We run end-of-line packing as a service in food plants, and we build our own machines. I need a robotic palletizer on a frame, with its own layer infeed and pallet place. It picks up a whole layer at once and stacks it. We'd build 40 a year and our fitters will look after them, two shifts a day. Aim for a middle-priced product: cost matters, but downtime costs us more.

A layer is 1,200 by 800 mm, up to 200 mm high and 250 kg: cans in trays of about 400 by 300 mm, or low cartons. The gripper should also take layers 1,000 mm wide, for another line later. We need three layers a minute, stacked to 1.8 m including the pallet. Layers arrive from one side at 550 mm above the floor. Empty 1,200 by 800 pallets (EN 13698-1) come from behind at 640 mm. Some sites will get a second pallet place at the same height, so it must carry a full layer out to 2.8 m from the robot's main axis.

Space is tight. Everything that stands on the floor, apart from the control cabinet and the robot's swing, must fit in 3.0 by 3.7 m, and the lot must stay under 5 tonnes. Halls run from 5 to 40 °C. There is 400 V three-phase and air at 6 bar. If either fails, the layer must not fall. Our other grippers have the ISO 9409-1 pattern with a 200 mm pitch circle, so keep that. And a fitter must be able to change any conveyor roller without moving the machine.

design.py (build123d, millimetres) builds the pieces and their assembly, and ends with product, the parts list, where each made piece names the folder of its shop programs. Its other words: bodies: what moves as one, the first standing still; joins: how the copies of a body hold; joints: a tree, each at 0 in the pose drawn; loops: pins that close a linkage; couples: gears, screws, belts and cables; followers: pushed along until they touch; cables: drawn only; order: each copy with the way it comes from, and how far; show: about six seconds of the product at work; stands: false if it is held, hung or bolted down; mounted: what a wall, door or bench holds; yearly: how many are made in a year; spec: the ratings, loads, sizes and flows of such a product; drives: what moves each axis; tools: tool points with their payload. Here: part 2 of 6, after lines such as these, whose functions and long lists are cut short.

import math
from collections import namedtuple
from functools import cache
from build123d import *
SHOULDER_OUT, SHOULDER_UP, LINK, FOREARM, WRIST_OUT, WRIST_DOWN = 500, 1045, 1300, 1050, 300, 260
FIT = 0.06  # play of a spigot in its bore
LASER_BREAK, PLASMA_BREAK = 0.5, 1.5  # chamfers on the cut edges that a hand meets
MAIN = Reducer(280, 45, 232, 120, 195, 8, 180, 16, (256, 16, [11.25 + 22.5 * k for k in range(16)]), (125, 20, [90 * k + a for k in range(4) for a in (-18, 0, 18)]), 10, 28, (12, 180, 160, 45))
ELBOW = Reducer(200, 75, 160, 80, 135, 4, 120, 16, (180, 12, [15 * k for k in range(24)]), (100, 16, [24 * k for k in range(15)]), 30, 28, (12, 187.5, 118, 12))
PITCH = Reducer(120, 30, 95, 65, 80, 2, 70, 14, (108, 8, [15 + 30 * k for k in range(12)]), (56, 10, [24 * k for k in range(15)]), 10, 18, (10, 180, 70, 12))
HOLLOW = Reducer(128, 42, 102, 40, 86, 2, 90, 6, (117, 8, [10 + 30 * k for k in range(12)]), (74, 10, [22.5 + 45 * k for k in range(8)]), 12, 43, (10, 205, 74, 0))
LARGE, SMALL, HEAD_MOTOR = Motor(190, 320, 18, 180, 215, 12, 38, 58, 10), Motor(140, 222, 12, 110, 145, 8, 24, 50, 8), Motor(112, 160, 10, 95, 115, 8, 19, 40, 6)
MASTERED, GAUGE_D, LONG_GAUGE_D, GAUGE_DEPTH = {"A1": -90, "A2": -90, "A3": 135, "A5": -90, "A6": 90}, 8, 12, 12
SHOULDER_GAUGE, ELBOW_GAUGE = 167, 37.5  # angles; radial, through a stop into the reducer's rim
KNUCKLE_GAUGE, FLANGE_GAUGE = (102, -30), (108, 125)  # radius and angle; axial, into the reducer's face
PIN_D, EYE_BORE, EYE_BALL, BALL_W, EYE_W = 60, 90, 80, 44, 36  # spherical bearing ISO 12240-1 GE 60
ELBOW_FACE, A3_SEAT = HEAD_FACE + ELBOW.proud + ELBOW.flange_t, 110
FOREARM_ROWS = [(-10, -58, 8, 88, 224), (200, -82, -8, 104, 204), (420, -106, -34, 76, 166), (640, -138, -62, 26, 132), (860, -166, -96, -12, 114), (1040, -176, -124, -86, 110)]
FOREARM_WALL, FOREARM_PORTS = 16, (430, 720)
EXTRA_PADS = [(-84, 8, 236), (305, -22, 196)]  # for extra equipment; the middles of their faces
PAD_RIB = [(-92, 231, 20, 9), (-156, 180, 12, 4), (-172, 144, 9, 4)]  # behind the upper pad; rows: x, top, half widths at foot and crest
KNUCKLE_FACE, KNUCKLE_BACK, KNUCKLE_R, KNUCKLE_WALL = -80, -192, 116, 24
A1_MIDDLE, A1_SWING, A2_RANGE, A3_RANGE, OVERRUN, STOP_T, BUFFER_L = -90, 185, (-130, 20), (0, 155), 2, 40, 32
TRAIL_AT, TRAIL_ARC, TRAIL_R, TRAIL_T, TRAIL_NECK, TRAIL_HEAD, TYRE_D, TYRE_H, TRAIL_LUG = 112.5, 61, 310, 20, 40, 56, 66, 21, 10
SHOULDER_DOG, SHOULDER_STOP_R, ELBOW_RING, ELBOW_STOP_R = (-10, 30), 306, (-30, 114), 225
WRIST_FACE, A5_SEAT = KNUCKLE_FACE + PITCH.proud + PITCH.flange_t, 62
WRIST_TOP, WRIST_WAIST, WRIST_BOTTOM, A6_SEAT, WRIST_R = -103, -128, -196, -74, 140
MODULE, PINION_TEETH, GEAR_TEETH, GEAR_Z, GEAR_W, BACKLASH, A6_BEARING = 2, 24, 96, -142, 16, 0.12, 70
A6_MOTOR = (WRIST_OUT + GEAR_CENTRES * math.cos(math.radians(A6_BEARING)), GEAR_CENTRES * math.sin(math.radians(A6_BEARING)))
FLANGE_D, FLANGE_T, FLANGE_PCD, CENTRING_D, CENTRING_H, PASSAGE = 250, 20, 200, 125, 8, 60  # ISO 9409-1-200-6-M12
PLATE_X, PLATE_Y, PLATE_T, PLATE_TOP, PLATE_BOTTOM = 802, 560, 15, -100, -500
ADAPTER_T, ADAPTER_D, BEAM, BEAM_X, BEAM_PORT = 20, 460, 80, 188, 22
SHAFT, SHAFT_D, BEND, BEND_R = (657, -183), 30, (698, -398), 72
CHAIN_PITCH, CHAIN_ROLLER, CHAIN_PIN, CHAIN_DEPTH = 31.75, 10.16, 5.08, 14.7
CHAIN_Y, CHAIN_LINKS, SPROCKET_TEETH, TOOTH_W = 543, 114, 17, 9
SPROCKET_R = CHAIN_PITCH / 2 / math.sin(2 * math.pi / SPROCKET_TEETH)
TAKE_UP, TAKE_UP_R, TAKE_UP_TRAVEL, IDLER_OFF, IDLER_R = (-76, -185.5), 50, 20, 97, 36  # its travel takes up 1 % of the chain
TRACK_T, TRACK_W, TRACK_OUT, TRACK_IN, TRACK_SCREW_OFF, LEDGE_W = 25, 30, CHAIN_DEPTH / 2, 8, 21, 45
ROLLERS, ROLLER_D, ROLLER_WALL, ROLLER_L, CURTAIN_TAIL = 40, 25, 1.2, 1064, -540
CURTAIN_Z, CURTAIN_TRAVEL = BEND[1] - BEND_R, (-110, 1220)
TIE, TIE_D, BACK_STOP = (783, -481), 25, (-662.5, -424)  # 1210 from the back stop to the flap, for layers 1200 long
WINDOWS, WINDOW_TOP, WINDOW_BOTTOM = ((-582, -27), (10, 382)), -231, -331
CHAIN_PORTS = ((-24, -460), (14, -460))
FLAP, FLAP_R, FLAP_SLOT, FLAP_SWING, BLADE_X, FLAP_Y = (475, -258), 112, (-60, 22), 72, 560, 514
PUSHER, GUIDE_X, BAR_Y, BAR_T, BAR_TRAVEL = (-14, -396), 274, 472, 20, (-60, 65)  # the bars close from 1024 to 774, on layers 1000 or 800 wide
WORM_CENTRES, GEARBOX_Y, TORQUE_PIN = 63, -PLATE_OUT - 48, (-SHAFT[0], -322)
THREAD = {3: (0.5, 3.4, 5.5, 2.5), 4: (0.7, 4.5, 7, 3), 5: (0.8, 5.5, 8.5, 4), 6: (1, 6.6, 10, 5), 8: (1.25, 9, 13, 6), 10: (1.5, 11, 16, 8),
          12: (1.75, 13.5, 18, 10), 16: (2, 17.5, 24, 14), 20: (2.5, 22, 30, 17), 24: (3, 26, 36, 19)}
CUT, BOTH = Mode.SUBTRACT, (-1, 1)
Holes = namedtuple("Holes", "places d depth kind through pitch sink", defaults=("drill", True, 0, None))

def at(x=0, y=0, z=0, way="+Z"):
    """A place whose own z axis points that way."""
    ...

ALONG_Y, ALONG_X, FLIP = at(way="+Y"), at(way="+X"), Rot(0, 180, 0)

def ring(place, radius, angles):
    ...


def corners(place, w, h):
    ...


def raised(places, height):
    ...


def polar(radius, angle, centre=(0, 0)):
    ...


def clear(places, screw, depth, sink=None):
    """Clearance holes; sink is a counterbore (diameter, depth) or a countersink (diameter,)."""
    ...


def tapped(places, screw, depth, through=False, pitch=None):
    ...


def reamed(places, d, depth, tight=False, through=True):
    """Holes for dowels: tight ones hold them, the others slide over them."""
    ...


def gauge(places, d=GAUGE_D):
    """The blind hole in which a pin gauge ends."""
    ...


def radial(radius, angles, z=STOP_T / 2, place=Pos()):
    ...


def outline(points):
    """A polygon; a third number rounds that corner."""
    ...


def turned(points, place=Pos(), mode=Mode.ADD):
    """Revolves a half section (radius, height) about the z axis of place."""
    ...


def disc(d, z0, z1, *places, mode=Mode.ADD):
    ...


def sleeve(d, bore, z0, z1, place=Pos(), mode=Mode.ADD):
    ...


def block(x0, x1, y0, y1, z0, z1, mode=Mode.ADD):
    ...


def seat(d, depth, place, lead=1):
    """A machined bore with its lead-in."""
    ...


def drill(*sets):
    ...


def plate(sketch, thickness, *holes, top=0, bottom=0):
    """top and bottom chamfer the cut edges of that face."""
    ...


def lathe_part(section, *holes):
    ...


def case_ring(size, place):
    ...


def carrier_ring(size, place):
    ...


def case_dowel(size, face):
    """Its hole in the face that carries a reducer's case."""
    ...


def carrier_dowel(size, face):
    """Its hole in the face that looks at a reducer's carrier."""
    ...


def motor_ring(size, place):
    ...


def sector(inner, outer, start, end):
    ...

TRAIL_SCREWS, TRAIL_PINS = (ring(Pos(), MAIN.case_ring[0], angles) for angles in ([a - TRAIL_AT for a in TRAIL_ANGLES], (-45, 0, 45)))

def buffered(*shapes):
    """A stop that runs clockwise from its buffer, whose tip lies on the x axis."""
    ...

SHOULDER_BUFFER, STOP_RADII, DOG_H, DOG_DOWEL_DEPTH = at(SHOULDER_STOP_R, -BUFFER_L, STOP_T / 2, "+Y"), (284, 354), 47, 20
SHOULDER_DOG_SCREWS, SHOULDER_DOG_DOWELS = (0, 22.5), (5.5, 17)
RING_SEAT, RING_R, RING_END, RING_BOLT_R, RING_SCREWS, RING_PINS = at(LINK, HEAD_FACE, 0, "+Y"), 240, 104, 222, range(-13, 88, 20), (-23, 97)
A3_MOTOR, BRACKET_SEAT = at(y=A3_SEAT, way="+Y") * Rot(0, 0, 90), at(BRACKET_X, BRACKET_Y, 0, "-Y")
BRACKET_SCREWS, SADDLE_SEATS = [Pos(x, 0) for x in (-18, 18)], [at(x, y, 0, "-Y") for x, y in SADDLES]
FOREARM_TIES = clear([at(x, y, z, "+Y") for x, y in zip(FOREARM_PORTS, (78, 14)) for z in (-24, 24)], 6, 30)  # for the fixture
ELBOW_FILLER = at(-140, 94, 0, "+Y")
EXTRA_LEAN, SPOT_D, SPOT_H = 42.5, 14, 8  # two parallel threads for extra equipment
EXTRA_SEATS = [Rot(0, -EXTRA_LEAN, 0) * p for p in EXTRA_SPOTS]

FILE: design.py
FOREARM_HOLES = [
    tapped([ELBOW_FILLER], 12, 24, True, 1.5),
    tapped(case_ring(ELBOW, at(y=ELBOW_FACE, way="-Y")), 12, 29),
    tapped(motor_ring(LARGE, A3_MOTOR), 12, 26),
    clear(carrier_ring(PITCH, at(FOREARM, KNUCKLE_FACE, 0, "+Y")), 10, KNUCKLE_WALL),
    tapped([BRACKET_SEAT * p for p in BRACKET_SCREWS], 8, 18),
    tapped(SADDLE_SEATS, 8, 28, True),
    tapped(EXTRA_SEATS, 8, 12),
    reamed(ring(at(FOREARM, KNUCKLE_FACE, 0, "+Y"), KNUCKLE_GAUGE[0], [-KNUCKLE_GAUGE[1]]), LONG_GAUGE_D, KNUCKLE_FACE - KNUCKLE_BACK),
]
FOREARM_DOWELS = [case_dowel(ELBOW, at(y=ELBOW_FACE, way="-Y")), carrier_dowel(PITCH, at(FOREARM, KNUCKLE_FACE, 0, "+Y"))]


def forearm_section(x, y0, ridge, y1, half, wall=0):
    """Faceted: a ridge along front and back, and one along each side."""
    y0, y1, half, r = y0 + wall, y1 - wall, half - wall, 12 - wall / 4
    upper = [(y1 - 14, 0.8 * half, r), (ridge, half, r), (y0 + 6, 0.86 * half, r)]
    return Plane.YZ.offset(x) * outline([(y1, 0, 90), *upper, (y0, 0, 200), *[(y, -z, r) for y, z, r in upper[::-1]]])


@cache
def forearm_skin(stock=0):
    with BuildPart() as part:
        loft([forearm_section(*row) for row in FOREARM_ROWS])
        turned([(0, ELBOW_FACE - stock), (201 - stock / 3, ELBOW_FACE - stock), (207, ELBOW_FACE + 18, 30), (208, -70, 60), (220, -45, 60), (229, 8, 40), (199, 94, 8), (0, 102)], ALONG_Y * Rot(0, 0, 180))
        turned([(0, KNUCKLE_FACE + stock), (KNUCKLE_R, KNUCKLE_FACE + stock), (KNUCKLE_R, KNUCKLE_BACK + 14, 16), (KNUCKLE_R - 14 - stock, KNUCKLE_BACK - stock), (0, KNUCKLE_BACK - stock)], at(FOREARM, way="+Y"))
        with BuildSketch(Plane.XZ.offset(-A3_SEAT - stock)):  # motor pad
            add(outline([(-106, 0), (-102, -102, 12), (102, -102, 12), (106, 0), (102, 102, 12), (-102, 102, 12)]))
        extrude(amount=30 + stock)
        disc(84, -24, stock, BRACKET_SEAT)
        disc(40, -20, stock, *SADDLE_SEATS)
        for x, y, top in EXTRA_PADS:
            for z, grow in ((top - 60, 12), (top, 0)):
                with BuildSketch(Plane.XY.offset(z)), Locations((x, y)):
                    Ellipse(22 + grow, 48 + grow)
            loft()
            fillet(part.edges(Select.NEW), 3)
        loft([Plane.YZ.offset(x) * outline([(8 - foot, top - 40), (8 + foot, top - 40), (8 + crest, top, 3), (8 - crest, top, 3)]) for x, top, foot, crest in PAD_RIB], ruled=True)
    return part.part


@cache
def forearm_room():
    with BuildPart() as part:
        loft([forearm_section(*row, FOREARM_WALL) for row in FOREARM_ROWS])
        disc(416, -150, 150, ALONG_Y * Rot(0, 0, 180), mode=CUT)
        disc(212, -200, 0, at(FOREARM, way="+Y"), mode=CUT)
        disc(310, -FOREARM_WALL, 80, at(FOREARM, KNUCKLE_FACE, 0, "+Y"), mode=CUT)
        disc(70, -180, -60, *[at(x, way="+Y") for x in FOREARM_PORTS])
        turned([(0, ELBOW_FACE - 10), (ELBOW.body_r - 4, ELBOW_FACE - 10), (ELBOW.body_r - 4, ELBOW_FACE + 25), (ELBOW.body_r + 4, ELBOW_FACE + 35), (ELBOW.body_r + 4, ELBOW_FACE + 46), (188, ELBOW_FACE + 66, 15),
                (192, 10, 60), (174, 70, 20), (LARGE.spigot_d / 2 - 4, 70), (LARGE.spigot_d / 2 - 4, A3_SEAT + 10), (0, A3_SEAT + 10)], ALONG_Y)
        turned([(0, KNUCKLE_FACE - KNUCKLE_WALL - 3), (84, KNUCKLE_FACE - KNUCKLE_WALL - 3, 8), (90, KNUCKLE_BACK - 10), (0, KNUCKLE_BACK - 10)], at(FOREARM, way="+Y"))
    return part.part


def make_forearm():
    with BuildPart() as part:
        add(forearm_skin())
        add(forearm_room(), mode=CUT)
        seat(2 * ELBOW.body_r, 32, at(y=ELBOW_FACE, way="-Y"))
        seat(LARGE.spigot_d, 42, A3_MOTOR)
        disc(282, 0, 60, at(FOREARM, KNUCKLE_FACE, 0, "+Y"), mode=CUT)
        seat(PITCH.spigot_d, PITCH.spigot_l + 1, at(FOREARM, KNUCKLE_FACE, 0, "+Y"))
        disc(136, 0, 5, at(FOREARM, KNUCKLE_FACE - KNUCKLE_WALL, 0, "-Y"), mode=CUT)
        disc(30, 0, 6, ELBOW_FILLER, mode=CUT)
        disc(SPOT_D, 0, SPOT_H, *EXTRA_SEATS, mode=CUT)
        drill(*FOREARM_HOLES, *FOREARM_DOWELS, FOREARM_TIES)
    return part.part


ELBOW_BUFFER, RING_SWEEP = at(ELBOW_STOP_R, -BUFFER_L, STOP_T / 2, "+Y"), ELBOW_RING[1] - ELBOW_RING[0]
ELBOW_DOG, ELBOW_DOG_SCREWS, ELBOW_DOG_DOWEL = (ELBOW_RING[1] + A3_RANGE[1] + OVERRUN, 360 + ELBOW_RING[0] + A3_RANGE[0] - OVERRUN), (277.5, 307.5), 292.5
ELBOW_STOP_SCREWS, ELBOW_STOP_PINS = (ring(at(way="-Z"), RING_BOLT_R, [ELBOW_RING[1] - a for a in angles]) for angles in (RING_SCREWS, RING_PINS))
ELBOW_STOP_HOLES = [clear(ELBOW_STOP_SCREWS, 12, STOP_T, (20, 13)), tapped([ELBOW_BUFFER], 10, 18), Holes(ELBOW_STOP_PINS, 16, STOP_T),
                    reamed(radial(RING_R, [ELBOW_GAUGE - ELBOW_RING[1]]), GAUGE_D, RING_R - ELBOW.flange_r)]
ELBOW_DOG_HOLES = [clear(radial(ELBOW.flange_r + DOG_H, [a - ELBOW_DOG[1] for a in ELBOW_DOG_SCREWS]), 12, DOG_H), tapped([ELBOW_BUFFER], 10, 18),
                   reamed(radial(ELBOW.flange_r + DOG_H, [ELBOW_DOG_DOWEL - ELBOW_DOG[1]]), 20, DOG_H, True)]


def elbow_stop_blank():
    """A pin stands right behind each end that is struck, in the line of the blow."""
    head = outline([polar(RING_BOLT_R, 0), polar(248, 0), polar(248, -12), polar(RING_R - 2, -28), polar(RING_BOLT_R, -20)])
    return buffered(sector(ELBOW.flange_r + 3, RING_R, -RING_SWEEP, 0), head)


def make_elbow_stop():
    return plate(elbow_stop_blank(), STOP_T, *ELBOW_STOP_HOLES)


def elbow_dog_blank():
    return buffered(sector(ELBOW.flange_r, ELBOW.flange_r + DOG_H, ELBOW_DOG[0] - ELBOW_DOG[1], 0))


def make_elbow_dog():
    return plate(elbow_dog_blank(), STOP_T, *ELBOW_DOG_HOLES)


BRACKET_W, BRACKET_T, BRACKET_FOOT, BRACKET_L, CLAMP_Z = 70, 5, (-25, 110), 128, 108
CLAMP_SCREWS = [at(x, BRACKET_FOOT[1] - BRACKET_T, CLAMP_Z, "-Y") for x in (-22, 22)]


def make_hose_bracket():
    toe, heel = BRACKET_FOOT
    with BuildPart() as part:
        section = outline([(toe, 0), (heel, 0, 2.2 * BRACKET_T), (heel, BRACKET_L), (heel - BRACKET_T, BRACKET_L), (heel - BRACKET_T, BRACKET_T, 1.2 * BRACKET_T), (toe, BRACKET_T)])
        extrude(Plane.YZ * section, BRACKET_W / 2, both=True)
        drill(clear(raised(BRACKET_SCREWS, BRACKET_T) + CLAMP_SCREWS, 8, BRACKET_T))
    return part.part


# ---------------------------------------------------------------- wrist

A5_MOTOR, A6_MOTOR_SEAT = at(y=A5_SEAT, way="+Y"), at(*A6_MOTOR, A6_SEAT) * Rot(0, 0, -90)
A6_CASE = at(WRIST_OUT, 0, WRIST_BOTTOM, "-Z")
WRIST_FILLERS = [at(108, A5_SEAT - 2, -88, "+Y"), at(WRIST_OUT + 40, -60, WRIST_TOP)]
HOLDER, HOLDER_H, HOLDER_FOOT, HOLDER_SCREW = at(WRIST_OUT, -112, WRIST_TOP), 60, 12, Pos(-30, 0)
WRIST_HOLES = [
    *[tapped([p], 12, wall, True, 1.5) for p, wall in zip(WRIST_FILLERS, (24, 13))],
    tapped(case_ring(PITCH, at(y=WRIST_FACE, way="-Y")), 8, 22),
    tapped(case_ring(HOLLOW, A6_CASE), 8, 22),
    tapped(motor_ring(SMALL, A5_MOTOR), 8, 17),
    tapped(motor_ring(SMALL, A6_MOTOR_SEAT), 8, 17),
    tapped([HOLDER * HOLDER_SCREW], 8, 16),
]
WRIST_DOWELS = [case_dowel(PITCH, at(y=WRIST_FACE, way="-Y")), case_dowel(HOLLOW, A6_CASE)]
HAUNCH_X, HAUNCH_Z = 70, -190  # the neck deepens from under the pitch barrel into the wall of the A6 housing
GEAR_ROOM, PINION_ROOM, SEAL_D, SEAL_W, SEAL_STOP, SEAL_SEAT = 80, 92, 90, 10, 78, at(WRIST_OUT, 0, WRIST_TOP - 0.5)


@cache
def wrist_skin(stock=0):
    with BuildPart() as part:
        with BuildSketch(Plane.XZ.offset(2 - A5_SEAT)):  # pitch barrel and neck
            add(outline([(-121, WRIST_WAIST, 118), (HAUNCH_X, WRIST_WAIST, 40), (190, HAUNCH_Z), (196, -108), (125, -50, 40), (121, 122, 119), (-120, 122, 119)]))
        extrude(amount=A5_SEAT - WRIST_FACE - 4)
        disc(236, WRIST_FACE - stock, 0, ALONG_Y)
        disc(200, 0, A5_SEAT + stock, ALONG_Y)
        loft([at(WRIST_OUT, 0, z) * outline([(*polar(WRIST_R + 3 - abs(z - WRIST_WAIST) / 40, 30 * k + 5), 40) for k in range(12)]) for z in (WRIST_TOP, WRIST_WAIST, WRIST_BOTTOM - stock)], ruled=True)
        for z, side, radius in ((A6_SEAT + stock, 146 - stock / 13.5, 20), (WRIST_WAIST, 150, 22), (-165, 140, 44), (-184, 104, 48)):  # motor bulge
            with BuildSketch(Plane.XY.offset(z)), Locations(A6_MOTOR):
                RectangleRounded(side, side, radius)
        loft(ruled=True)
    return part.part


def wrist_room():
    with BuildPart() as part:
        turned([(0, WRIST_FACE - 10), (PITCH.body_r - 3, WRIST_FACE - 10), (PITCH.body_r - 3, WRIST_FACE + 25), (PITCH.body_r + 3, WRIST_FACE + 35), (PITCH.body_r + 3, 34, 10),
                (SMALL.spigot_d / 2 - 3, 34), (SMALL.spigot_d / 2 - 3, A5_SEAT + 10), (0, A5_SEAT + 10)], ALONG_Y)
        turned([(0, 10), (HOLLOW.body_r - 3, 10), (HOLLOW.body_r - 3, -25), (HOLLOW.body_r + 3, -35), (HOLLOW.body_r + 3, -GEAR_ROOM, 6),
                (SEAL_STOP / 2, -GEAR_ROOM), (SEAL_STOP / 2, -135), (0, -135)], A6_CASE)
        turned([(0, 10), (SMALL.spigot_d / 2 - 3, 10), (SMALL.spigot_d / 2 - 3, -18), (58, -26), (54, -PINION_ROOM, 20), (0, -PINION_ROOM)], A6_MOTOR_SEAT)
        with BuildSketch(Plane.XZ.offset(-36)):
            add(outline([(20, -110, 12), (172, -110, 5), (108, -58, 12), (60, -20), (20, -20)]))
        extrude(amount=52)
    return part.part


def make_wrist_housing():
    with BuildPart() as part:
        add(wrist_skin())
        add(wrist_room(), mode=CUT)
        seat(2 * PITCH.body_r, 32, at(y=WRIST_FACE, way="-Y"))
        seat(2 * HOLLOW.body_r, 32, A6_CASE)
        seat(SMALL.spigot_d, 30, A5_MOTOR)
        seat(SMALL.spigot_d, 24, A6_MOTOR_SEAT)
        disc(SEAL_D + 10, 0, A6_SEAT - WRIST_TOP + 1, SEAL_SEAT, mode=CUT)
        seat(SEAL_D, SEAL_W, SEAL_SEAT)
        drill(*WRIST_HOLES, *WRIST_DOWELS)
    return part.part


def spur(teeth):
    """Involute teeth of 20 degrees, one tooth on +x."""
    pitch_r = MODULE * teeth / 2
    base_r, root_r, tip_r = pitch_r * math.cos(math.radians(20)), pitch_r - 1.25 * MODULE, pitch_r + MODULE
    involute = lambda r: math.tan(math.acos(base_r / r)) - math.acos(base_r / r)
    half = lambda r: math.degrees((math.pi * MODULE / 2 - BACKLASH) / (2 * pitch_r) + involute(pitch_r) - involute(max(r, base_r)))
    radii = (max(base_r, root_r), pitch_r, tip_r)
    with BuildSketch() as sketch:
        with BuildLine():
            for middle in (360 * k / teeth for k in range(teeth)):
                for side in BOTH:
                    ThreePointArc(*[polar(r, middle + side * half(r)) for r in radii])
                    if base_r > root_r:
                        Line(polar(root_r, middle + side * half(root_r)), polar(base_r, middle + side * half(base_r)))
                Line(polar(tip_r, middle - half(tip_r)), polar(tip_r, middle + half(tip_r)))
                Line(polar(root_r, middle + half(root_r)), polar(root_r, middle + 360 / teeth - half(root_r)))
        make_face()
    return sketch.sketch


GEAR_SCREWS = ring(Pos(), 49, range(0, 360, 60))
GEAR_HOLES = [clear(raised(GEAR_SCREWS, GEAR_W), 6, GEAR_W)]
GEAR_BORE, PINION_W, PINION_L, PINION_HUB, KEY_PROUD = 80, 20, 58, 42, 3
PINION_BORE, PINION_KEYWAY = SMALL.shaft_d, SMALL.key_w  # H7 and JS9
PINION_HOLES = [tapped([at(PINION_HUB / 2, 0, 44, "+X")], 6, 7, True)]


def make_wrist_gear():
    with BuildPart() as part:
        extrude(spur(GEAR_TEETH), GEAR_W, dir=(0, 0, 1))
        disc(GEAR_BORE, 0, GEAR_W, mode=CUT)
        drill(*GEAR_HOLES)
    return part.part


def make_wrist_pinion():
    with BuildPart() as part:
        extrude(spur(PINION_TEETH), PINION_W, dir=(0, 0, 1))
        disc(PINION_HUB, PINION_W, PINION_L)
        disc(PINION_BORE, 0, PINION_L, mode=CUT)
        block(0, SMALL.shaft_d / 2 + KEY_PROUD + 0.3, -PINION_KEYWAY / 2, PINION_KEYWAY / 2, 0, PINION_L, CUT)  # DIN 6885 keyway
        drill(*PINION_HOLES)
    return part.part


CAP_T, CAP_R = 5, PINION_BORE / 2 - 0.02
PINION_CAP = [(4.5, -CAP_T), (17, -CAP_T), (17, 0), (CAP_R, 0), (CAP_R, PINION_W - 0.5), (CAP_R - 0.5, PINION_W), (4.5, PINION_W)]


def make_pinion_cap():
    """Screwed to the motor shaft's end, it carries the shaft on under the teeth and keeps the pinion from dropping."""
    return lathe_part(PINION_CAP)


TOOL_SCREWS, TOOL_PIN, TOOL_GAUGE = ring(Pos(), FLANGE_PCD / 2, range(30, 360, 60)), Pos(FLANGE_PCD / 2, 0), Pos(*polar(*FLANGE_GAUGE))
TOOL_FLANGE = [(CENTRING_D / 2 + 0.5, 0), (FLANGE_D / 2 - 1, 0), (FLANGE_D / 2, 1), (FLANGE_D / 2, FLANGE_T - 1), (FLANGE_D / 2 - 1, FLANGE_T), (HOLLOW.spigot_d / 2 + 1, FLANGE_T),
               (HOLLOW.spigot_d / 2, FLANGE_T - 1), (HOLLOW.spigot_d / 2, FLANGE_T - 7), (PASSAGE / 2, FLANGE_T - 7), (PASSAGE / 2, CENTRING_H + 2), (PASSAGE / 2 + 2, CENTRING_H), (CENTRING_D / 2, CENTRING_H), (CENTRING_D / 2, 0.5)]
TOOL_FLANGE_HOLES = [clear(carrier_ring(HOLLOW, at(way="-Z")), 10, FLANGE_T, (18, 10.5)), tapped(raised(TOOL_SCREWS, FLANGE_T), 12, FLANGE_T, True),
                     reamed(raised([TOOL_PIN], FLANGE_T), 12, FLANGE_T, True), reamed(raised([TOOL_GAUGE], FLANGE_T), GAUGE_D, FLANGE_T), carrier_dowel(HOLLOW, at(z=FLANGE_T))]


def make_tool_flange():
    return lathe_part(TOOL_FLANGE, *TOOL_FLANGE_HOLES)


# ---------------------------------------------------------------- bought drives
# A reducer lies on z = 0 with the face of its flange

PLUG_HEAD = 4


def stack(size):
    """The bore of the case, the width of one bearing or disc, and the heights at which the layers inside begin."""
    width, top = round(0.16 * (size.flange_t + size.depth)), size.flange_t - 9
    return round(0.4 * size.carrier_r + 0.6 * size.body_r), width, [top - k * width for k in range(1, 5)]


def cranks(size):
    return ring(Pos(), 66 if size is HOLLOW else round(0.55 * size.carrier_r), (0, 120, 240))


def oil_port(size):
    """The plug's head lies flush with the rim, so that it passes under the stops."""
    return Rot(0, 0, size.case_ring[2][0] - 180 / len(size.case_ring[2]) - 90) * at(size.flange_r - PLUG_HEAD, 0, size.flange_t / 2, "+X")


SHOULDER_DOG_Z, ELBOW_DOG_Z = 3, 33


def case_threads(size):
    dogs = [(SHOULDER_DOG_SCREWS, SHOULDER_DOG_Z, 16, 27)] if size is MAIN else [(ELBOW_DOG_SCREWS, ELBOW_DOG_Z, 12, 21)] if size is ELBOW else []
    return [tapped([oil_port(size)], 12, 14, pitch=1.5)] + [tapped(radial(size.flange_r, angles, z + STOP_T / 2), d, depth) for angles, z, d, depth in dogs]


def case_holes(size):
    """For its own pin, those of its dog or stop track, and the zero gauge."""
    d, angle, _, _ = size.dowels
    rim = lambda angles, z: radial(size.flange_r, angles, z)
    holes = [reamed(ring(at(z=size.flange_t), size.case_ring[0], [angle]), d, size.flange_t - 1)]
    if size is MAIN:
        z = SHOULDER_DOG_Z + STOP_T / 2
        return holes + [reamed(rim(SHOULDER_DOG_DOWELS, z), 16, DOG_DOWEL_DEPTH), gauge(rim([-MASTERED["A2"] - SHOULDER_GAUGE], z)),
                        Holes([Rot(0, 0, TRAIL_AT) * p for p in raised(TRAIL_PINS, size.flange_t)], 20, size.flange_t - 1)]
    if size is ELBOW:
        return holes + [reamed(rim([ELBOW_DOG_DOWEL], ELBOW_DOG_Z + STOP_T / 2), 20, DOG_DOWEL_DEPTH), gauge(rim([ELBOW_GAUGE + MASTERED["A3"]], size.flange_t + size.proud - STOP_T / 2))]
    if size is PITCH:
        return holes + [gauge(ring(at(z=size.flange_t), KNUCKLE_GAUGE[0], [KNUCKLE_GAUGE[1] + MASTERED["A5"]]), LONG_GAUGE_D)]
    return holes + [gauge(ring(at(z=size.flange_t), FLANGE_GAUGE[0], [-FLANGE_GAUGE[1] - MASTERED["A6"]]))]


def o_ring_seat(size):
    """The middle (radius, height) of the ring that closes the oil room: in the carrier's face, or in the case's pilot."""
    return (94, size.flange_t + size.proud - 1.2) if size is MAIN else (size.body_r - 1.2, -10)


def reducer_gasket(size):
    """A square ring of 3 mm, squeezed by a fifth."""
    radius, z = o_ring_seat(size)
    return lathe_part([(radius + 1.5 * i, z + 1.5 * j) for i, j in ((-1, -1), (1, -1), (1, 1), (-1, 1))])


def reducer_case(size):
    bore, screw, pilot = stack(size)[0], size.case_ring[1], size.body_r - FIT / 2
    with BuildPart() as part:
        turned([(bore, -size.depth), (pilot - 2, -size.depth), (pilot, 2 - size.depth), (pilot, 0), (size.flange_r - 2, 0), (size.flange_r, 2),
                (size.flange_r, size.flange_t - 2), (size.flange_r - 2, size.flange_t), (bore, size.flange_t)])
        sink = (26 if size is HOLLOW else THREAD[screw][2] + 2, size.sunk)
        drill(clear(case_ring(size, at(z=size.flange_t)), screw, size.flange_t - 1, sink), *case_threads(size), *case_holes(size))
        disc(22, 0, 5, oil_port(size), mode=CUT)
        if size is MAIN:
            disc(2 * bore + 16, -size.depth - 4, -size.depth)  # oil pan
        else:
            radius, z = o_ring_seat(size)
            sleeve(2 * size.body_r, 2 * radius - 2.4, z - 2, z + 2, mode=CUT)
    return part.part


def carrier_threads(size):
    return [tapped(carrier_ring(size, at(z=size.flange_t + size.proud)), size.carrier_ring[1], round(1.75 * size.carrier_ring[1]), True)]


def reducer_carrier(size):
    _, _, (front, _, rear, back) = stack(size)
    face, hole, spigot = size.flange_t + size.proud, size.pinion_r + 3, (size.spigot_d - FIT) / 2
    with BuildPart() as part:
        bore = PASSAGE / 2 if size is HOLLOW else hole if size is MAIN else 0
        turned([(bore, front), (size.carrier_r, front), (size.carrier_r, face), (spigot, face), (spigot, face + size.spigot_l - 1), (spigot - 1, face + size.spigot_l), (bore, face + size.spigot_l)])
        sleeve(2 * size.carrier_r, 2 * (size.pinion_r + 0.04 if size is HOLLOW else hole), back, rear)
        disc(0.3 * size.carrier_r, rear, front, *[Rot(0, 0, 60) * p for p in cranks(size)])
        disc(0.16 * size.carrier_r, back, rear, *cranks(size), mode=CUT)
        if size is HOLLOW:
            mouth = WRIST_BOTTOM - WRIST_TOP
            turned([(bore, front), (bore, mouth, 3), (34, mouth), (35, mouth + 3), (35, front)])
        if size is MAIN:
            radius, z = o_ring_seat(size)
            sleeve(2 * radius + 4, 2 * radius - 4, z - 1.2, face, mode=CUT)
        d, _, radius, angle = size.dowels
        drill(*carrier_threads(size), reamed(ring(at(z=face), radius, [angle]), d, d))
    return part.part


def reducer_bearing(size):
    bore, width, _ = stack(size)
    a, b = size.carrier_r, bore - 0.04
    third = (b - a) / 3
    return lathe_part([(a, 0), (a + third, 0), (a + third, 2), (b - third, 2), (b - third, 0), (b, 0), (b, width), (b - third, width), (b - third, width - 2), (a + third, width - 2), (a + third, width), (a, width)])


def lip_seal(d, bore, width):
    return lathe_part([(bore / 2 - 0.6, 2), (bore / 2 + 1, width), (d / 2, width), (d / 2, 0), (d / 2 - 2, 0), (d / 2 - 2, width - 2), (bore / 2 + 3, width - 2), (bore / 2 + 2, 1), (bore / 2 - 0.6, 1)])


def reducer_seal(size):
    return lip_seal(2 * stack(size)[0], 2 * size.carrier_r, 8)


def reducer_disc(size):
    bore, width, _ = stack(size)
    with BuildPart() as part:
        with BuildSketch():
            Circle(bore - 1)
            with PolarLocations(bore + 1, 19):
                Circle(bore / 14, mode=CUT)
            Circle(size.pinion_r + 4, mode=CUT)
            with Locations([Rot(0, 0, 60) * p for p in cranks(size)]):
                Circle(0.15 * size.carrier_r + 3, mode=CUT)
            with Locations(cranks(size)):
                Circle(0.13 * size.carrier_r, mode=CUT)
        extrude(amount=width - 1)
    return part.part


def reducer_crank(size):
    """Eccentric shaft with its planet gear."""
    _, _, (front, _, rear, back) = stack(size)
    planet, journal, cam = cranks(size)[0].position.X - size.pinion_r - 0.3, 0.08 * size.carrier_r, 0.13 * size.carrier_r
    return lathe_part([(0, 2 - size.depth), (planet, 2 - size.depth), (planet, back - 2), (journal, back - 2), (journal, rear), (cam, rear), (cam, front), (0, front)])


PINION_WEB = 8


def keyed_socket(motor, radius, reach):
    """A shaft that is keyed over the motor's; reach counts from the motor's face."""
    turned([(0, -reach), (radius - 1, -reach), (radius, 1 - reach), (radius, -12), (0, -12)])
    seat(motor.shaft_d + 0.04, motor.shaft_l - 12, at(z=-12))
    block(0, motor.shaft_d / 2 + KEY_PROUD + 0.3, -motor.key_w / 2, motor.key_w / 2, -motor.shaft_l, 0, CUT)


def input_pinion(size, motor, reach):
    """It meshes with the planet gears; a centre screw draws it onto the motor's shaft."""
    with BuildPart() as part:
        keyed_socket(motor, size.pinion_r, reach)
        drill(clear([at(z=-reach, way="-Z")], motor.screw, reach - motor.shaft_l, (THREAD[motor.screw][2] + 4, reach - motor.shaft_l - PINION_WEB)))
    return part.part


def shaft_threads(motor):
    return [tapped([at(z=-motor.shaft_l, way="-Z")], motor.screw, 2.5 * motor.screw)]  # DIN 332 D


SUN_FACE = WRIST_BOTTOM - GEAR_Z
SUN_THREADS = [tapped([at(z=SUN_FACE, way="-Z") * Rot(0, 0, A6_BEARING) * p for p in GEAR_SCREWS], 6, 11, True)]


def make_a6_sun():
    spigot, r, (front, _, rear, _) = (GEAR_BORE - FIT) / 2, HOLLOW.pinion_r, stack(HOLLOW)[2]
    return lathe_part([(36, SUN_FACE - 12), (spigot - 1, SUN_FACE - 12), (spigot, SUN_FACE - 11), (spigot, SUN_FACE), (57, SUN_FACE), (57, SUN_FACE + 12), (r, SUN_FACE + 12),
                       (r, rear + 0.2), (r + 3, rear + 0.2), (r + 3, front - 0.2), (36, front - 0.2)], *SUN_THREADS)


# A motor stands on z = 0 with its flange, shaft toward -z, plugs toward -y.

def motor_bays(size):
    """The bore of the case, and where winding, brake and resolver end."""
    return round(0.84 * size.side), round(0.62 * size.length), round(0.84 * size.length), size.length - 4


def plugs(size):
    """The mouths of the power plug and the resolver plug."""
    return [(side * size.side / 8, -size.side / 2 - 22, round(share * size.length)) for side, share in ((-1, 0.38), (1, 0.68))]


def motor_case(size):
    h, (bore, winding, brake, end) = size.side / 2, motor_bays(size)
    notch, spigot = size.pitch_d / 2 * math.sqrt(0.5) - THREAD[size.screw][2] / 2 - 2, (size.spigot_d - FIT) / 2
    around = lambda points: [(*polar(math.hypot(x, y), math.degrees(math.atan2(y, x)) + 90 * k), *r) for k in range(4) for x, y, *r in points]
    with BuildPart() as part:
        extrude(outline(around([(h, h, 0.2 * h)])), size.flange_t)
        extrude(outline(around([(h, notch - 6), (h - 6, notch), (notch + 5, notch), (notch, notch + 5), (notch, h - 6), (notch - 6, h)])), size.length)
        extrude(Pos(0, 0, size.length) * outline(around([(0.88 * h, 0.4 * h, 8), (0.4 * h, 0.88 * h, 8)])), 0.2 * h, taper=12)
        disc(0.4 * h, size.length, size.length + 0.38 * h)  # cap over the shaft's free end
        disc(0.11 * h, size.length, size.length + 0.25 * h, *ring(Pos(), 0.68 * h, (45, 135, 225, 315)))  # screws of the end cover
        for z in (winding + 30, size.length - 8):  # seams of the end shields
            with BuildSketch(Plane.XY.offset(z)):
                Rectangle(2 * h + 2, 2 * h + 2)
                Rectangle(2 * h - 3, 2 * h - 3, mode=CUT)
            extrude(amount=2, mode=CUT)
        turned([(0, 0), (spigot, 0), (spigot, -2), (spigot - 2.4, -2), (spigot - 2.4, -6), (spigot, -6), (spigot, -7.3), (spigot - 0.7, -8), (0, -8)])
        for (x, y, z), d in zip(plugs(size), (28, 22)):
            disc(d, z, z + 0.27 * size.length, Pos(x, y))
            block(x - 10, x + 10, y, -h + 3, z + 0.27 * size.length - 22, z + 0.27 * size.length - 1)
        disc(bore, 24, end, mode=CUT)
        disc(size.shaft_d + 36, 6, 24, mode=CUT)
        disc(size.shaft_d + 2, -8, 6, mode=CUT)
        drill(clear(motor_ring(size, at(z=size.flange_t)), size.screw, size.flange_t))
    return part.part


def motor_rotor(size):
    bore, winding, _, end = motor_bays(size)
    r, magnets = size.shaft_d / 2 - 0.01, 0.29 * bore
    with BuildPart() as part:
        turned([(0, -size.shaft_l), (r - 1, -size.shaft_l), (r, 1 - size.shaft_l), (r, 24.2), (r + 4, 24.2), (r + 4, 40), (magnets, 40), (magnets, winding - 16), (r + 4, winding - 16),
                (r + 4, winding + 1.8), (r, winding + 1.8), (r, end - 2), (0, end - 2)])
        block(0, size.shaft_d / 2 + KEY_PROUD, 0.02 - size.key_w / 2, size.key_w / 2 - 0.02, 4 - size.shaft_l, -14)
        drill(*shaft_threads(size))
    return part.part


def motor_stator(size):
    bore, winding, _, _ = motor_bays(size)
    a, b = 0.29 * bore + 1, bore / 2
    return lathe_part([(a, 40), (a + 4, 40), (a + 4, 27, 4), (b - 5, 27, 4), (b - 5, 40), (b, 40), (b, winding - 16), (b - 5, winding - 16), (b - 5, winding - 3, 4), (a + 4, winding - 3, 4), (a + 4, winding - 16), (a, winding - 16)])


def motor_bearing(size):
    r = size.shaft_d / 2 + 0.02
    return lathe_part([(r, 0), (r + 17.98, 0), (r + 17.98, 18), (r + 13, 18), (r + 13, 17), (r + 5, 17), (r + 5, 18), (r, 18)])


def motor_brake(size):
    """Spring-applied brake; its magnet body carries the rear bearing."""
    bore, winding, brake, _ = motor_bays(size)
    r = size.shaft_d / 2
    return lathe_part([(r + 18, winding + 2), (bore / 2, winding + 2), (bore / 2, brake - 12), (bore / 2 - 8, brake - 12), (bore / 2 - 8, brake), (r + 1, brake), (r + 1, winding + 20), (r + 18, winding + 20)])


def motor_resolver(size):
    _, _, brake, end = motor_bays(size)
    r = size.shaft_d / 2
    return lathe_part([(r + 0.5, brake), (r + 22, brake), (r + 22, brake + 4), (r + 17, brake + 4), (r + 17, end - 4), (r + 0.5, end - 4)])


# The balancer lies along x from its rear eye
BARREL_END, BARREL_BORE, ROD_D, ROD_L, ACCUMULATOR_Y = 500, 90, 45, 740, 140
ACCUMULATOR_PORTS = [at(BARREL_END - 55, side * ACCUMULATOR_Y, 0, "-X") for side in BOTH]
BALANCER_THREADS = [tapped(ACCUMULATOR_PORTS, 24, 24, pitch=1.5)]


def make_balancer_cylinder():
    with BuildPart() as part:
        disc(EYE_BORE + 40, -EYE_W / 2, EYE_W / 2)
        block(0, 80, -40, 40, 1 - EYE_W / 2, EYE_W / 2 - 1)
        turned([(0, 72), (48, 72), (55, 82), (55, BARREL_END - 90), (63, BARREL_END - 90), (63, BARREL_END), (36, BARREL_END), (36, BARREL_END + 25), (0, BARREL_END + 25)], ALONG_X)
        block(BARREL_END - 55, BARREL_END - 5, -ACCUMULATOR_Y - 30, ACCUMULATOR_Y + 30, -28, 28)
        disc(50, 28, 52, at(BARREL_END - 30, 100))  # pressure gauge
        disc(BARREL_BORE, 90, BARREL_END - 16, ALONG_X, mode=CUT)
        disc(ROD_D + 0.1, 90, BARREL_END + 30, ALONG_X, mode=CUT)
        disc(12, -ACCUMULATOR_Y, ACCUMULATOR_Y, at(BARREL_END - 25, way="+Y"), mode=CUT)
        disc(EYE_BORE, -EYE_W, EYE_W, mode=CUT)
        drill(*BALANCER_THREADS)
    return part.part


def make_balancer_rod():
    with BuildPart() as part:
        disc(EYE_BORE + 40, -EYE_W / 2, EYE_W / 2)
        turned([(0, -55), (17, -55), (ROD_D / 2, -80), (ROD_D / 2, 40 - ROD_L), (BARREL_BORE / 2 - 0.05, 40 - ROD_L), (BARREL_BORE / 2 - 0.05, -ROD_L), (0, -ROD_L)], ALONG_X)
        disc(EYE_BORE, -EYE_W, EYE_W, mode=CUT)
    return part.part

def make_eye_race():
    with BuildPart() as part:
        disc(EYE_BORE, -EYE_W / 2, EYE_W / 2)
        Sphere(EYE_BALL / 2 + 0.03, mode=CUT)
    return part.part


def make_eye_ball():
    with BuildPart() as part:
        Sphere(EYE_BALL / 2)
        disc(EYE_BORE, -BALL_W / 2, BALL_W / 2, mode=Mode.INTERSECT)
        for face in (at(z=BALL_W / 2), at(z=-BALL_W / 2, way="-Z")):
            seat(PIN_D, BALL_W / 2, face)
    return part.part


def make_accumulator():
    return lathe_part([(5, -18), (12, -18), (12, 0), (24, 0), (24, 22), (74, 34, 55), (74, 205, 55), (16, 215), (16, 232), (0, 232), (0, 200), (62, 192, 45), (62, 46, 45), (5, 36)])


# ---------------------------------------------------------------- layer head
# Side plates and tracks lie flat: their y is the head's z.

BEAM_Z, BEAM_L = PLATE_TOP + BEAM / 2, 2 * PLATE_Y
BEAM_BOLT_Y = (-200, -70, 70, 200)
BEAM_BOLTS = [Pos(side * BEAM_X, y) for side in BOTH for y in BEAM_BOLT_Y]
DUMP_VALVE, PAIR = at(20, -212, -ADAPTER_T, "-Z"), [Pos(x, 0) for x in (-26, 26)]
ADAPTER_HOLES = [tapped([at(z=ADAPTER_T) * DUMP_VALVE * p for p in PAIR], 5, 13), clear(raised(TOOL_SCREWS, ADAPTER_T), 12, ADAPTER_T),
                 clear(raised(BEAM_BOLTS + [TOOL_GAUGE], ADAPTER_T), 10, ADAPTER_T), reamed(raised([TOOL_PIN], ADAPTER_T), 12, ADAPTER_T)]


def adapter_plate_blank():
    with BuildSketch() as sketch:
        RectangleRounded(2 * BEAM_X + BEAM, ADAPTER_D, 10)
        Circle(55, mode=CUT)
    return sketch.sketch


def make_adapter_plate():
    with BuildPart() as part:
        add(plate(adapter_plate_blank(), ADAPTER_T, *ADAPTER_HOLES, top=LASER_BREAK, bottom=LASER_BREAK))
        seat(CENTRING_D, CENTRING_H, at(z=ADAPTER_T))
    return part.part


CENTRING_R, CENTRING_L = (CENTRING_D - FIT) / 2, 2 * CENTRING_H - 0.5
CENTRING_RING = [(55, 0), (CENTRING_R, 0), (CENTRING_R, CENTRING_L - 1), (CENTRING_R - 1, CENTRING_L), (55, CENTRING_L)]


def make_centring_ring():
    return lathe_part(CENTRING_RING)


TRAY_W, TRAY_Y, TRAY_T, TRAY_SCREW_Y = 416, (-512, 330), 1.5, -485
TRAY_SCREWS = [Pos(side * BEAM_X, TRAY_SCREW_Y) for side in BOTH]
LEAD_CLAMP, LEAD_CLAMP_H, LEAD_CLAMP_SCREWS, LEAD_PITCH, TOOL_LEADS = (118, -85), 20, [Pos(x, 0) for x in (-24, 24)], 13, (10, 12, 12)
TRAY_FIXINGS = TRAY_SCREWS + [Pos(*LEAD_CLAMP) * p for p in LEAD_CLAMP_SCREWS]


def lead_tray_blank():
    """It keeps the slack of the tool leads off the open curtain; key and pin gauge reach the flange through it."""
    with BuildSketch() as sketch:
        with Locations((0, sum(TRAY_Y) / 2)):
            RectangleRounded(TRAY_W, TRAY_Y[1] - TRAY_Y[0], 10)
        for places, d in ((BEAM_BOLTS, THREAD[10][1]), (TRAY_FIXINGS, THREAD[5][1]), (TOOL_SCREWS + [TOOL_GAUGE], 26)):
            with Locations(places):
                Circle(d / 2, mode=CUT)
    return sketch.sketch


def make_lead_tray():
    return plate(lead_tray_blank(), TRAY_T)


BEAM_PIN = Pos(32, 32)
BEAM_HOLES = [Holes([at(0, BEAM / 2, PLATE_Y + y, "+Y") for y in BEAM_BOLT_Y], 11, BEAM), Holes([BEAM_PIN * at(z=BEAM_L), BEAM_PIN * at(way="-Z")], 5.98, 14, "ream", False),
              tapped([p for end in (at(z=BEAM_L), at(way="-Z")) for p in corners(end, 2 * BEAM_PORT, 2 * BEAM_PORT)], 8, 24), tapped([at(0, -BEAM / 2, PLATE_Y - TRAY_SCREW_Y, "-Y")], 5, 9, True)]


def beam_section():
    """An extrusion with two grooves in each face and a cross-shaped void."""
    h = BEAM / 2
    flank = [(h, 2 - h), *[(h - d, y + w) for y in (-20, 20) for d, w in ((0, -4), (3, -3), (3, 3), (0, 4))], (h, h - 2)]
    arm = [(17, -12), (31, -12), (31, 12), (17, 12)]
    return [side + [(-y, x) for x, y in side] + [(-x, -y) for x, y in side] + [(y, -x) for x, y in side] for side in (flank, arm)]


def make_bridge_beam():
    outside, void = beam_section()
    with BuildPart() as part:
        extrude(outline(outside), BEAM_L)
        extrude(outline(void), BEAM_L, mode=CUT)
        drill(*BEAM_HOLES)
    return part.part


TOP_RUN = SHAFT[1] + SPROCKET_R
IDLERS = [(TAKE_UP[0] + side * IDLER_OFF, TOP_RUN - IDLER_R) for side in BOTH]
# What the chain wraps, anticlockwise from the front bend; it bends backward round the take-up
WHEELS = [(BEND, BEND_R), (SHAFT, SPROCKET_R), (IDLERS[1], IDLER_R), (TAKE_UP, -TAKE_UP_R), (IDLERS[0], IDLER_R), ((-SHAFT[0], SHAFT[1]), SPROCKET_R), ((-BEND[0], BEND[1]), BEND_R)]


def outward(wheel, following):
    """The way that the straight run between two wheels faces."""
    (a, ra), (b, rb) = wheel, following
    return math.degrees(math.atan2(b[1] - a[1], b[0] - a[0]) - math.asin((rb - ra) / math.dist(a, b))) - 90


SLANT = outward(*WHEELS[:2])


def chain_runs(out, wheels=WHEELS):
    """The straights and arcs of the chain's pitch line, moved outward by out; the bottom run comes first."""
    faces = [outward(a, b) for a, b in zip(wheels[-1:] + wheels, wheels + wheels[:1])]
    wraps = [[polar(r + out, a + share * ((b - a) % math.copysign(360, r)), centre) for share in (0, 0.5, 1)] for (centre, r), a, b in zip(wheels, faces, faces[1:])]
    with BuildLine(mode=Mode.PRIVATE):
        return [run for before, wrap in zip(wraps[-1:] + wraps, wraps) for run in (Line(before[2], wrap[0]), ThreePointArc(*wrap))]


def chain_loop(out, wheels=WHEELS):
    """What the chain's pitch line encloses, grown by out."""
    with BuildSketch() as sketch:
        make_face([run.edge() for run in chain_runs(out, wheels)])
    return sketch.sketch


def chain_pins():
    """Each pin lies on the pitch line, one pitch from the last; the second carries the curtain's tail."""
    runs = [(run, run.length) for run in chain_runs(0)]

    def spot(distance):
        for run, length in runs * 2:
            if distance <= length:
                return run @ (distance / length)
            distance -= length

    distance = BEND[0] + CURTAIN_TAIL - CHAIN_PITCH
    pins = [spot(distance)]
    for _ in range(CHAIN_LINKS):
        for _ in range(4):
            distance += CHAIN_PITCH - (spot(distance) - pins[-1]).length
        pins.append(spot(distance))
    return pins


def left_and_right(points):
    return [Pos(side * x, y) for x, y in points for side in BOTH]


def patch(x0, x1, y0, y1):
    return outline([(x0, y0), (x1, y0), (x1, y1), (x0, y1)])


# The acetal tracks float on shoulder screws in wide holes, with gaps between them, so that they can grow
TRACK_HOLE, TRACK_GAP, RAIL_END, GUARD_END, GUARD_T, SLIDE_W, SLIDE_TOP = 9, 1, SHAFT[0] - 60, IDLER_OFF + 45, 12, 80, 60
BOTTOM_L, BOTTOM_PITCH, LEDGE_T = 2 * BEND[0] - 3, 169, 15
OUTER_SCREWS = [Pos(*polar(radius + TRACK_SCREW_OFF, a, centre)) for (centre, radius), angles in zip(WHEELS, ((-66, -15, SLANT), (SLANT, 75))) for a in angles] + [Pos(625, TOP_RUN + TRACK_SCREW_OFF)]
INNER_SCREWS = [Pos(*polar(along, SLANT + 90, polar(BEND_R - TRACK_SCREW_OFF, a, BEND))) for a, along in ((-45, 0), (SLANT, 0), (SLANT, 125))]
TOP_RAIL, SHORT_RAIL = (TAKE_UP[0] + GUARD_END, RAIL_END, (85, 340, 578)), (-RAIL_END, TAKE_UP[0] - GUARD_END, (-578, -340, -237))  # ends and screws
RAIL_ROWS = [Pos(0, TOP_RUN + TRACK_SCREW_OFF), Pos(0, TOP_RUN - TRACK_IN + TRACK_OUT - TRACK_SCREW_OFF)]
GUARD_SCREWS = [Pos(GUARD_END - 18, TOP_RUN + TRACK_SCREW_OFF), Pos(SLIDE_W / 2 + 15, TOP_RUN)]  # from the middle of the take-up
BOTTOM_SCREWS = [Pos(k * BOTTOM_PITCH, CURTAIN_Z + TRACK_SCREW_OFF) for k in range(-4, 5) if k]
LEDGE, LEDGE_SCREWS = Pos(0, PLATE_BOTTOM + LEDGE_T / 2), [Pos(k * BOTTOM_PITCH, 0) for k in range(-4, 5)]
STUD_PLACES = [Pos(*p) for p in IDLERS]


def track_holes(places, thickness=TRACK_T):
    return Holes(raised(places, thickness), TRACK_HOLE, thickness)


def end_track_blank(outer, inner, top):
    with BuildSketch() as sketch:
        add(chain_loop(outer))
        add(chain_loop(inner), mode=CUT)
        add(outline([(BEND[0], PLATE_BOTTOM - 1), (PLATE_X, PLATE_BOTTOM - 1), (PLATE_X, top), (RAIL_END, top), (RAIL_END, BEND[1]), BEND]), mode=Mode.INTERSECT)
    return sketch.sketch


def outer_track_blank():
    return end_track_blank(TRACK_W, TRACK_OUT, PLATE_TOP)


def inner_track_blank():
    return end_track_blank(-TRACK_IN, -TRACK_W, SHAFT[1] - 62)


def rail_blank(start, end, screws):
    return patch(start + TRACK_GAP, end - TRACK_GAP, TRACK_OUT - TRACK_SCREW_OFF, TRACK_W - TRACK_SCREW_OFF), track_holes([Pos(x, 0) for x in screws])


def idler_guard_blank():
    """It keeps a slack chain on its idler."""
    with BuildSketch() as sketch:
        add(patch(SLIDE_W / 2 + 0.5, GUARD_END, TAKE_UP[1] - 8, TOP_RUN + TRACK_W))
        add(Pos(-TAKE_UP[0], 0) * chain_loop(TRACK_OUT), mode=CUT)
    return sketch.sketch


def make_outer_track():
    return plate(outer_track_blank(), TRACK_T, track_holes(OUTER_SCREWS))


def make_inner_track():
    return plate(inner_track_blank(), TRACK_T, track_holes(INNER_SCREWS))


def make_top_rail():
    blank, holes = rail_blank(*TOP_RAIL)
    return plate(blank, TRACK_T, holes)


def make_short_rail():
    blank, holes = rail_blank(*SHORT_RAIL)
    return plate(blank, TRACK_T, holes)


def make_idler_guard():
    return plate(idler_guard_blank(), GUARD_T, track_holes(GUARD_SCREWS, GUARD_T))


TRACK_BACK = 5
BOTTOM_TRACK_HOLES, BOTTOM_RAIL_HOLES = ([Holes(raised(BOTTOM_SCREWS, t), 10.5, t)] for t in (TRACK_BACK, TRACK_T - TRACK_BACK))


def bottom_track_section():
    """The chain's rollers run on the rib, which also holds the chain sideways."""
    rib, foot = PLATE_Y - CHAIN_Y, PLATE_BOTTOM + LEDGE_T - CURTAIN_Z
    steps = [(foot, 0), (TRACK_W, 0), (TRACK_W, TRACK_BACK), (-TRACK_OUT, TRACK_BACK), (-TRACK_OUT, rib - TOOTH_W / 2), (-CHAIN_ROLLER / 2, rib - TOOTH_W / 2),
             (-CHAIN_ROLLER / 2, rib + TOOTH_W / 2), (-TRACK_OUT, rib + TOOTH_W / 2), (-TRACK_OUT, TRACK_T), (foot, TRACK_T)]
    return [(CURTAIN_Z + y, z) for y, z in steps]


def bottom_rail_blank():
    return patch(-BOTTOM_L / 2, BOTTOM_L / 2, CURTAIN_Z + TRACK_IN, CURTAIN_Z + TRACK_W)


def make_bottom_rail():
    return plate(bottom_rail_blank(), TRACK_T - TRACK_BACK, *BOTTOM_RAIL_HOLES)


def make_bottom_track():
    with BuildPart() as part:
        extrude(Plane.YZ * outline(bottom_track_section()), BOTTOM_L / 2, both=True)
        drill(*BOTTOM_TRACK_HOLES)
    return part.part


LEDGE_HOLES = [clear(raised(LEDGE_SCREWS, LEDGE_W / 2), 6, LEDGE_W)]


def make_ledge():
    """It carries the bottom track with the layer, and stiffens the side plate against the side bar's push."""
    with BuildPart() as part:
        Box(BOTTOM_L, LEDGE_T, LEDGE_W)
        drill(*LEDGE_HOLES)
    return part.part


AXLES = [Pos(-SHAFT[0], SHAFT[1]), Pos(*SHAFT), Pos(*FLAP)]
BEARING_BOLTS, BEARING_FLANGE, BEARING_SPIGOT = ring(Pos(), 50, range(0, 360, 90)), 8, 80  # UCFC 206
STUD_D, STUD_SCREWS = 25, ring(Pos(), 21, range(0, 360, 90))
PUSHER_SCREWS = corners(Pos(), 46.5, 46.5)  # ISO 21287, bore 50
GUIDES = [Pos(PUSHER[0] + side * GUIDE_X, PUSHER[1]) for side in BOTH]
BUSH_D, BUSH_FLANGE, BUSH_SCREWS = 48, 8, corners(Pos(), 44, 44)
TIES = left_and_right([TIE]) + [Pos(*BACK_STOP)]
BEAM_ENDS = left_and_right([(BEAM_X, BEAM_Z)])
JACK, JACK_SCREWS = Pos(TAKE_UP[0], PLATE_TOP + 12), [Pos(x, -24) for x in (-28, 28)]
SLIDE, SLIDE_SCREWS, SLIDE_SLOTS = Pos(*TAKE_UP), [Pos(-28, 30), Pos(28, 30), Pos(0, 48)], (TAKE_UP_TRAVEL, TAKE_UP_TRAVEL, 56)
HEAD_BOX, VALVES, REGULATOR, PHOTOCELL = Pos(190, -172), Pos(-588, -392), Pos(-362, -372), Pos(-205, -418)
BOX_FEET = corners(Pos(), 150, 70)
ACTUATOR_SCREWS = ring(Pos(), 100, (90, 270))


def mirrored(places):
    return [Pos(-p.position.X, p.position.Y) for p in places]


TRACK_SCREWS = INNER_SCREWS + mirrored(OUTER_SCREWS + INNER_SCREWS) + BOTTOM_SCREWS + [row * Pos(x, 0) for row in RAIL_ROWS for x in TOP_RAIL[2] + SHORT_RAIL[2]]
IDLER_GUARD_SCREWS = [Pos(TAKE_UP[0], 0) * p for p in GUARD_SCREWS + mirrored(GUARD_SCREWS)]
SIDE_PLATE_HOLES = [
    tapped(raised(OUTER_SCREWS + TRACK_SCREWS + IDLER_GUARD_SCREWS, PLATE_T), 6, PLATE_T, True),
    tapped(raised([LEDGE * p for p in LEDGE_SCREWS] + [JACK * p for p in JACK_SCREWS] + [g * p for g in GUIDES for p in BUSH_SCREWS], PLATE_T), 6, PLATE_T, True),
    tapped(raised([a * p for a in AXLES for p in BEARING_BOLTS] + [Pos(*TORQUE_PIN)] + [AXLES[2] * p for p in ACTUATOR_SCREWS], PLATE_T), 10, PLATE_T, True),
    tapped(raised([s * p for s in STUD_PLACES for p in STUD_SCREWS] + [HEAD_BOX * p for p in BOX_FEET] + [u * p for u in (VALVES, REGULATOR) for p in PAIR], PLATE_T), 5, PLATE_T, True),
    Holes(raised(STUD_PLACES, PLATE_T), STUD_D, PLATE_T, "ream"),
    Holes(raised([b * BEAM_PIN for b in BEAM_ENDS], PLATE_T), 6.03, PLATE_T, "ream"),
    tapped(raised([PHOTOCELL], PLATE_T), 12, PLATE_T, True, 1),
    tapped([at(side * x, PLATE_TOP, PLATE_T / 2, "+Y") for side in BOTH for x in (400, 600)], 5, 12),
    clear(raised(TIES + [Pos(*PUSHER) * p for p in PUSHER_SCREWS] + [p for b in BEAM_ENDS for p in corners(b, 2 * BEAM_PORT, 2 * BEAM_PORT)], PLATE_T), 8, PLATE_T),
]


def side_plate_blank():
    """The curtain passes close under the beams and leaves no room for braces, so the ears take the sideways load by their thickness."""
    ear, top = (BEAM_X - BEAM / 2, BEAM_X + BEAM / 2), PLATE_TOP + BEAM
    half = [(PLATE_X, PLATE_BOTTOM, 12), (PLATE_X, -390, 100), (729, PLATE_TOP, 70), (ear[1], PLATE_TOP, 10), (ear[1], top, 6), (ear[0], top, 6), (ear[0], PLATE_TOP, 10)]
    with BuildSketch() as sketch:
        add(outline(half + [(-x, y, r) for x, y, r in half[::-1]]))
        for x0, x1 in WINDOWS:
            with Locations(((x0 + x1) / 2, (WINDOW_TOP + WINDOW_BOTTOM) / 2)):
                RectangleRounded(x1 - x0, WINDOW_TOP - WINDOW_BOTTOM, 16, mode=CUT)
        with Locations(AXLES):
            Circle(BEARING_SPIGOT / 2 + 0.3, mode=CUT)
        with Locations(left_and_right([BEND]) + [Pos(*PUSHER)]):
            Circle(21, mode=CUT)
        with Locations(GUIDES):
            Circle(BUSH_D / 2 + 0.2, mode=CUT)
        with Locations(*CHAIN_PORTS):
            Circle(14, mode=CUT)
        for place, travel in zip(SLIDE_SCREWS, SLIDE_SLOTS):
            with Locations(SLIDE * place * Pos(0, 1.5 - travel / 2)):
                SlotCenterToCenter(travel + 3, THREAD[10][1], rotation=90, mode=CUT)
        with BuildLine(mode=Mode.PRIVATE) as swing:
            CenterArc(FLAP, FLAP_R, FLAP_SLOT[0], FLAP_SLOT[1] - FLAP_SLOT[0])
        SlotArc(swing.edge(), 34, mode=CUT)
    return sketch.sketch


def make_side_plate():
    return plate(side_plate_blank(), PLATE_T, *SIDE_PLATE_HOLES, top=LASER_BREAK, bottom=LASER_BREAK)


STUD_L, STUD_R = PLATE_T + GUARD_T, (STUD_D - FIT) / 2
IDLER_STUD = [(0, -STUD_L), (STUD_R - 1, -STUD_L), (STUD_R, 1 - STUD_L), (STUD_R, 0), (29, 0), (29, 5), (28, 6), (0, 6)]
IDLER_STUD_HOLES = [clear(raised(STUD_SCREWS, 6), 5, 6), tapped([at(z=-STUD_L, way="-Z")], 12, 15)]


def make_idler_stud():
    return lathe_part(IDLER_STUD, *IDLER_STUD_HOLES)


TAKE_UP_SLIDE_HOLES = [tapped(raised(SLIDE_SCREWS, GUARD_T), 10, GUARD_T, True), tapped([at(z=GUARD_T)], 12, GUARD_T, True)]


def take_up_slide_blank():
    """It carries the take-up's wheel; the jack screw drives it down, and three screws clamp it."""
    with BuildSketch() as sketch:
        Circle(SLIDE_W / 2)
        add(outline([(-SLIDE_W / 2, 0), (SLIDE_W / 2, 0), (SLIDE_W / 2, SLIDE_TOP, 5), (-SLIDE_W / 2, SLIDE_TOP, 5)]))
    return sketch.sketch


def make_take_up_slide():
    return plate(take_up_slide_blank(), GUARD_T, *TAKE_UP_SLIDE_HOLES)


JACK_LEG, JACK_T = 35, 5
JACK_THREAD = at(0, 0, JACK_T + PLATE_T + GUARD_T / 2, "-Y")
JACK_BRACKET_HOLES = [clear([at(way="-Z") * p for p in JACK_SCREWS], 6, JACK_T), tapped([JACK_THREAD], 8, JACK_T, True)]
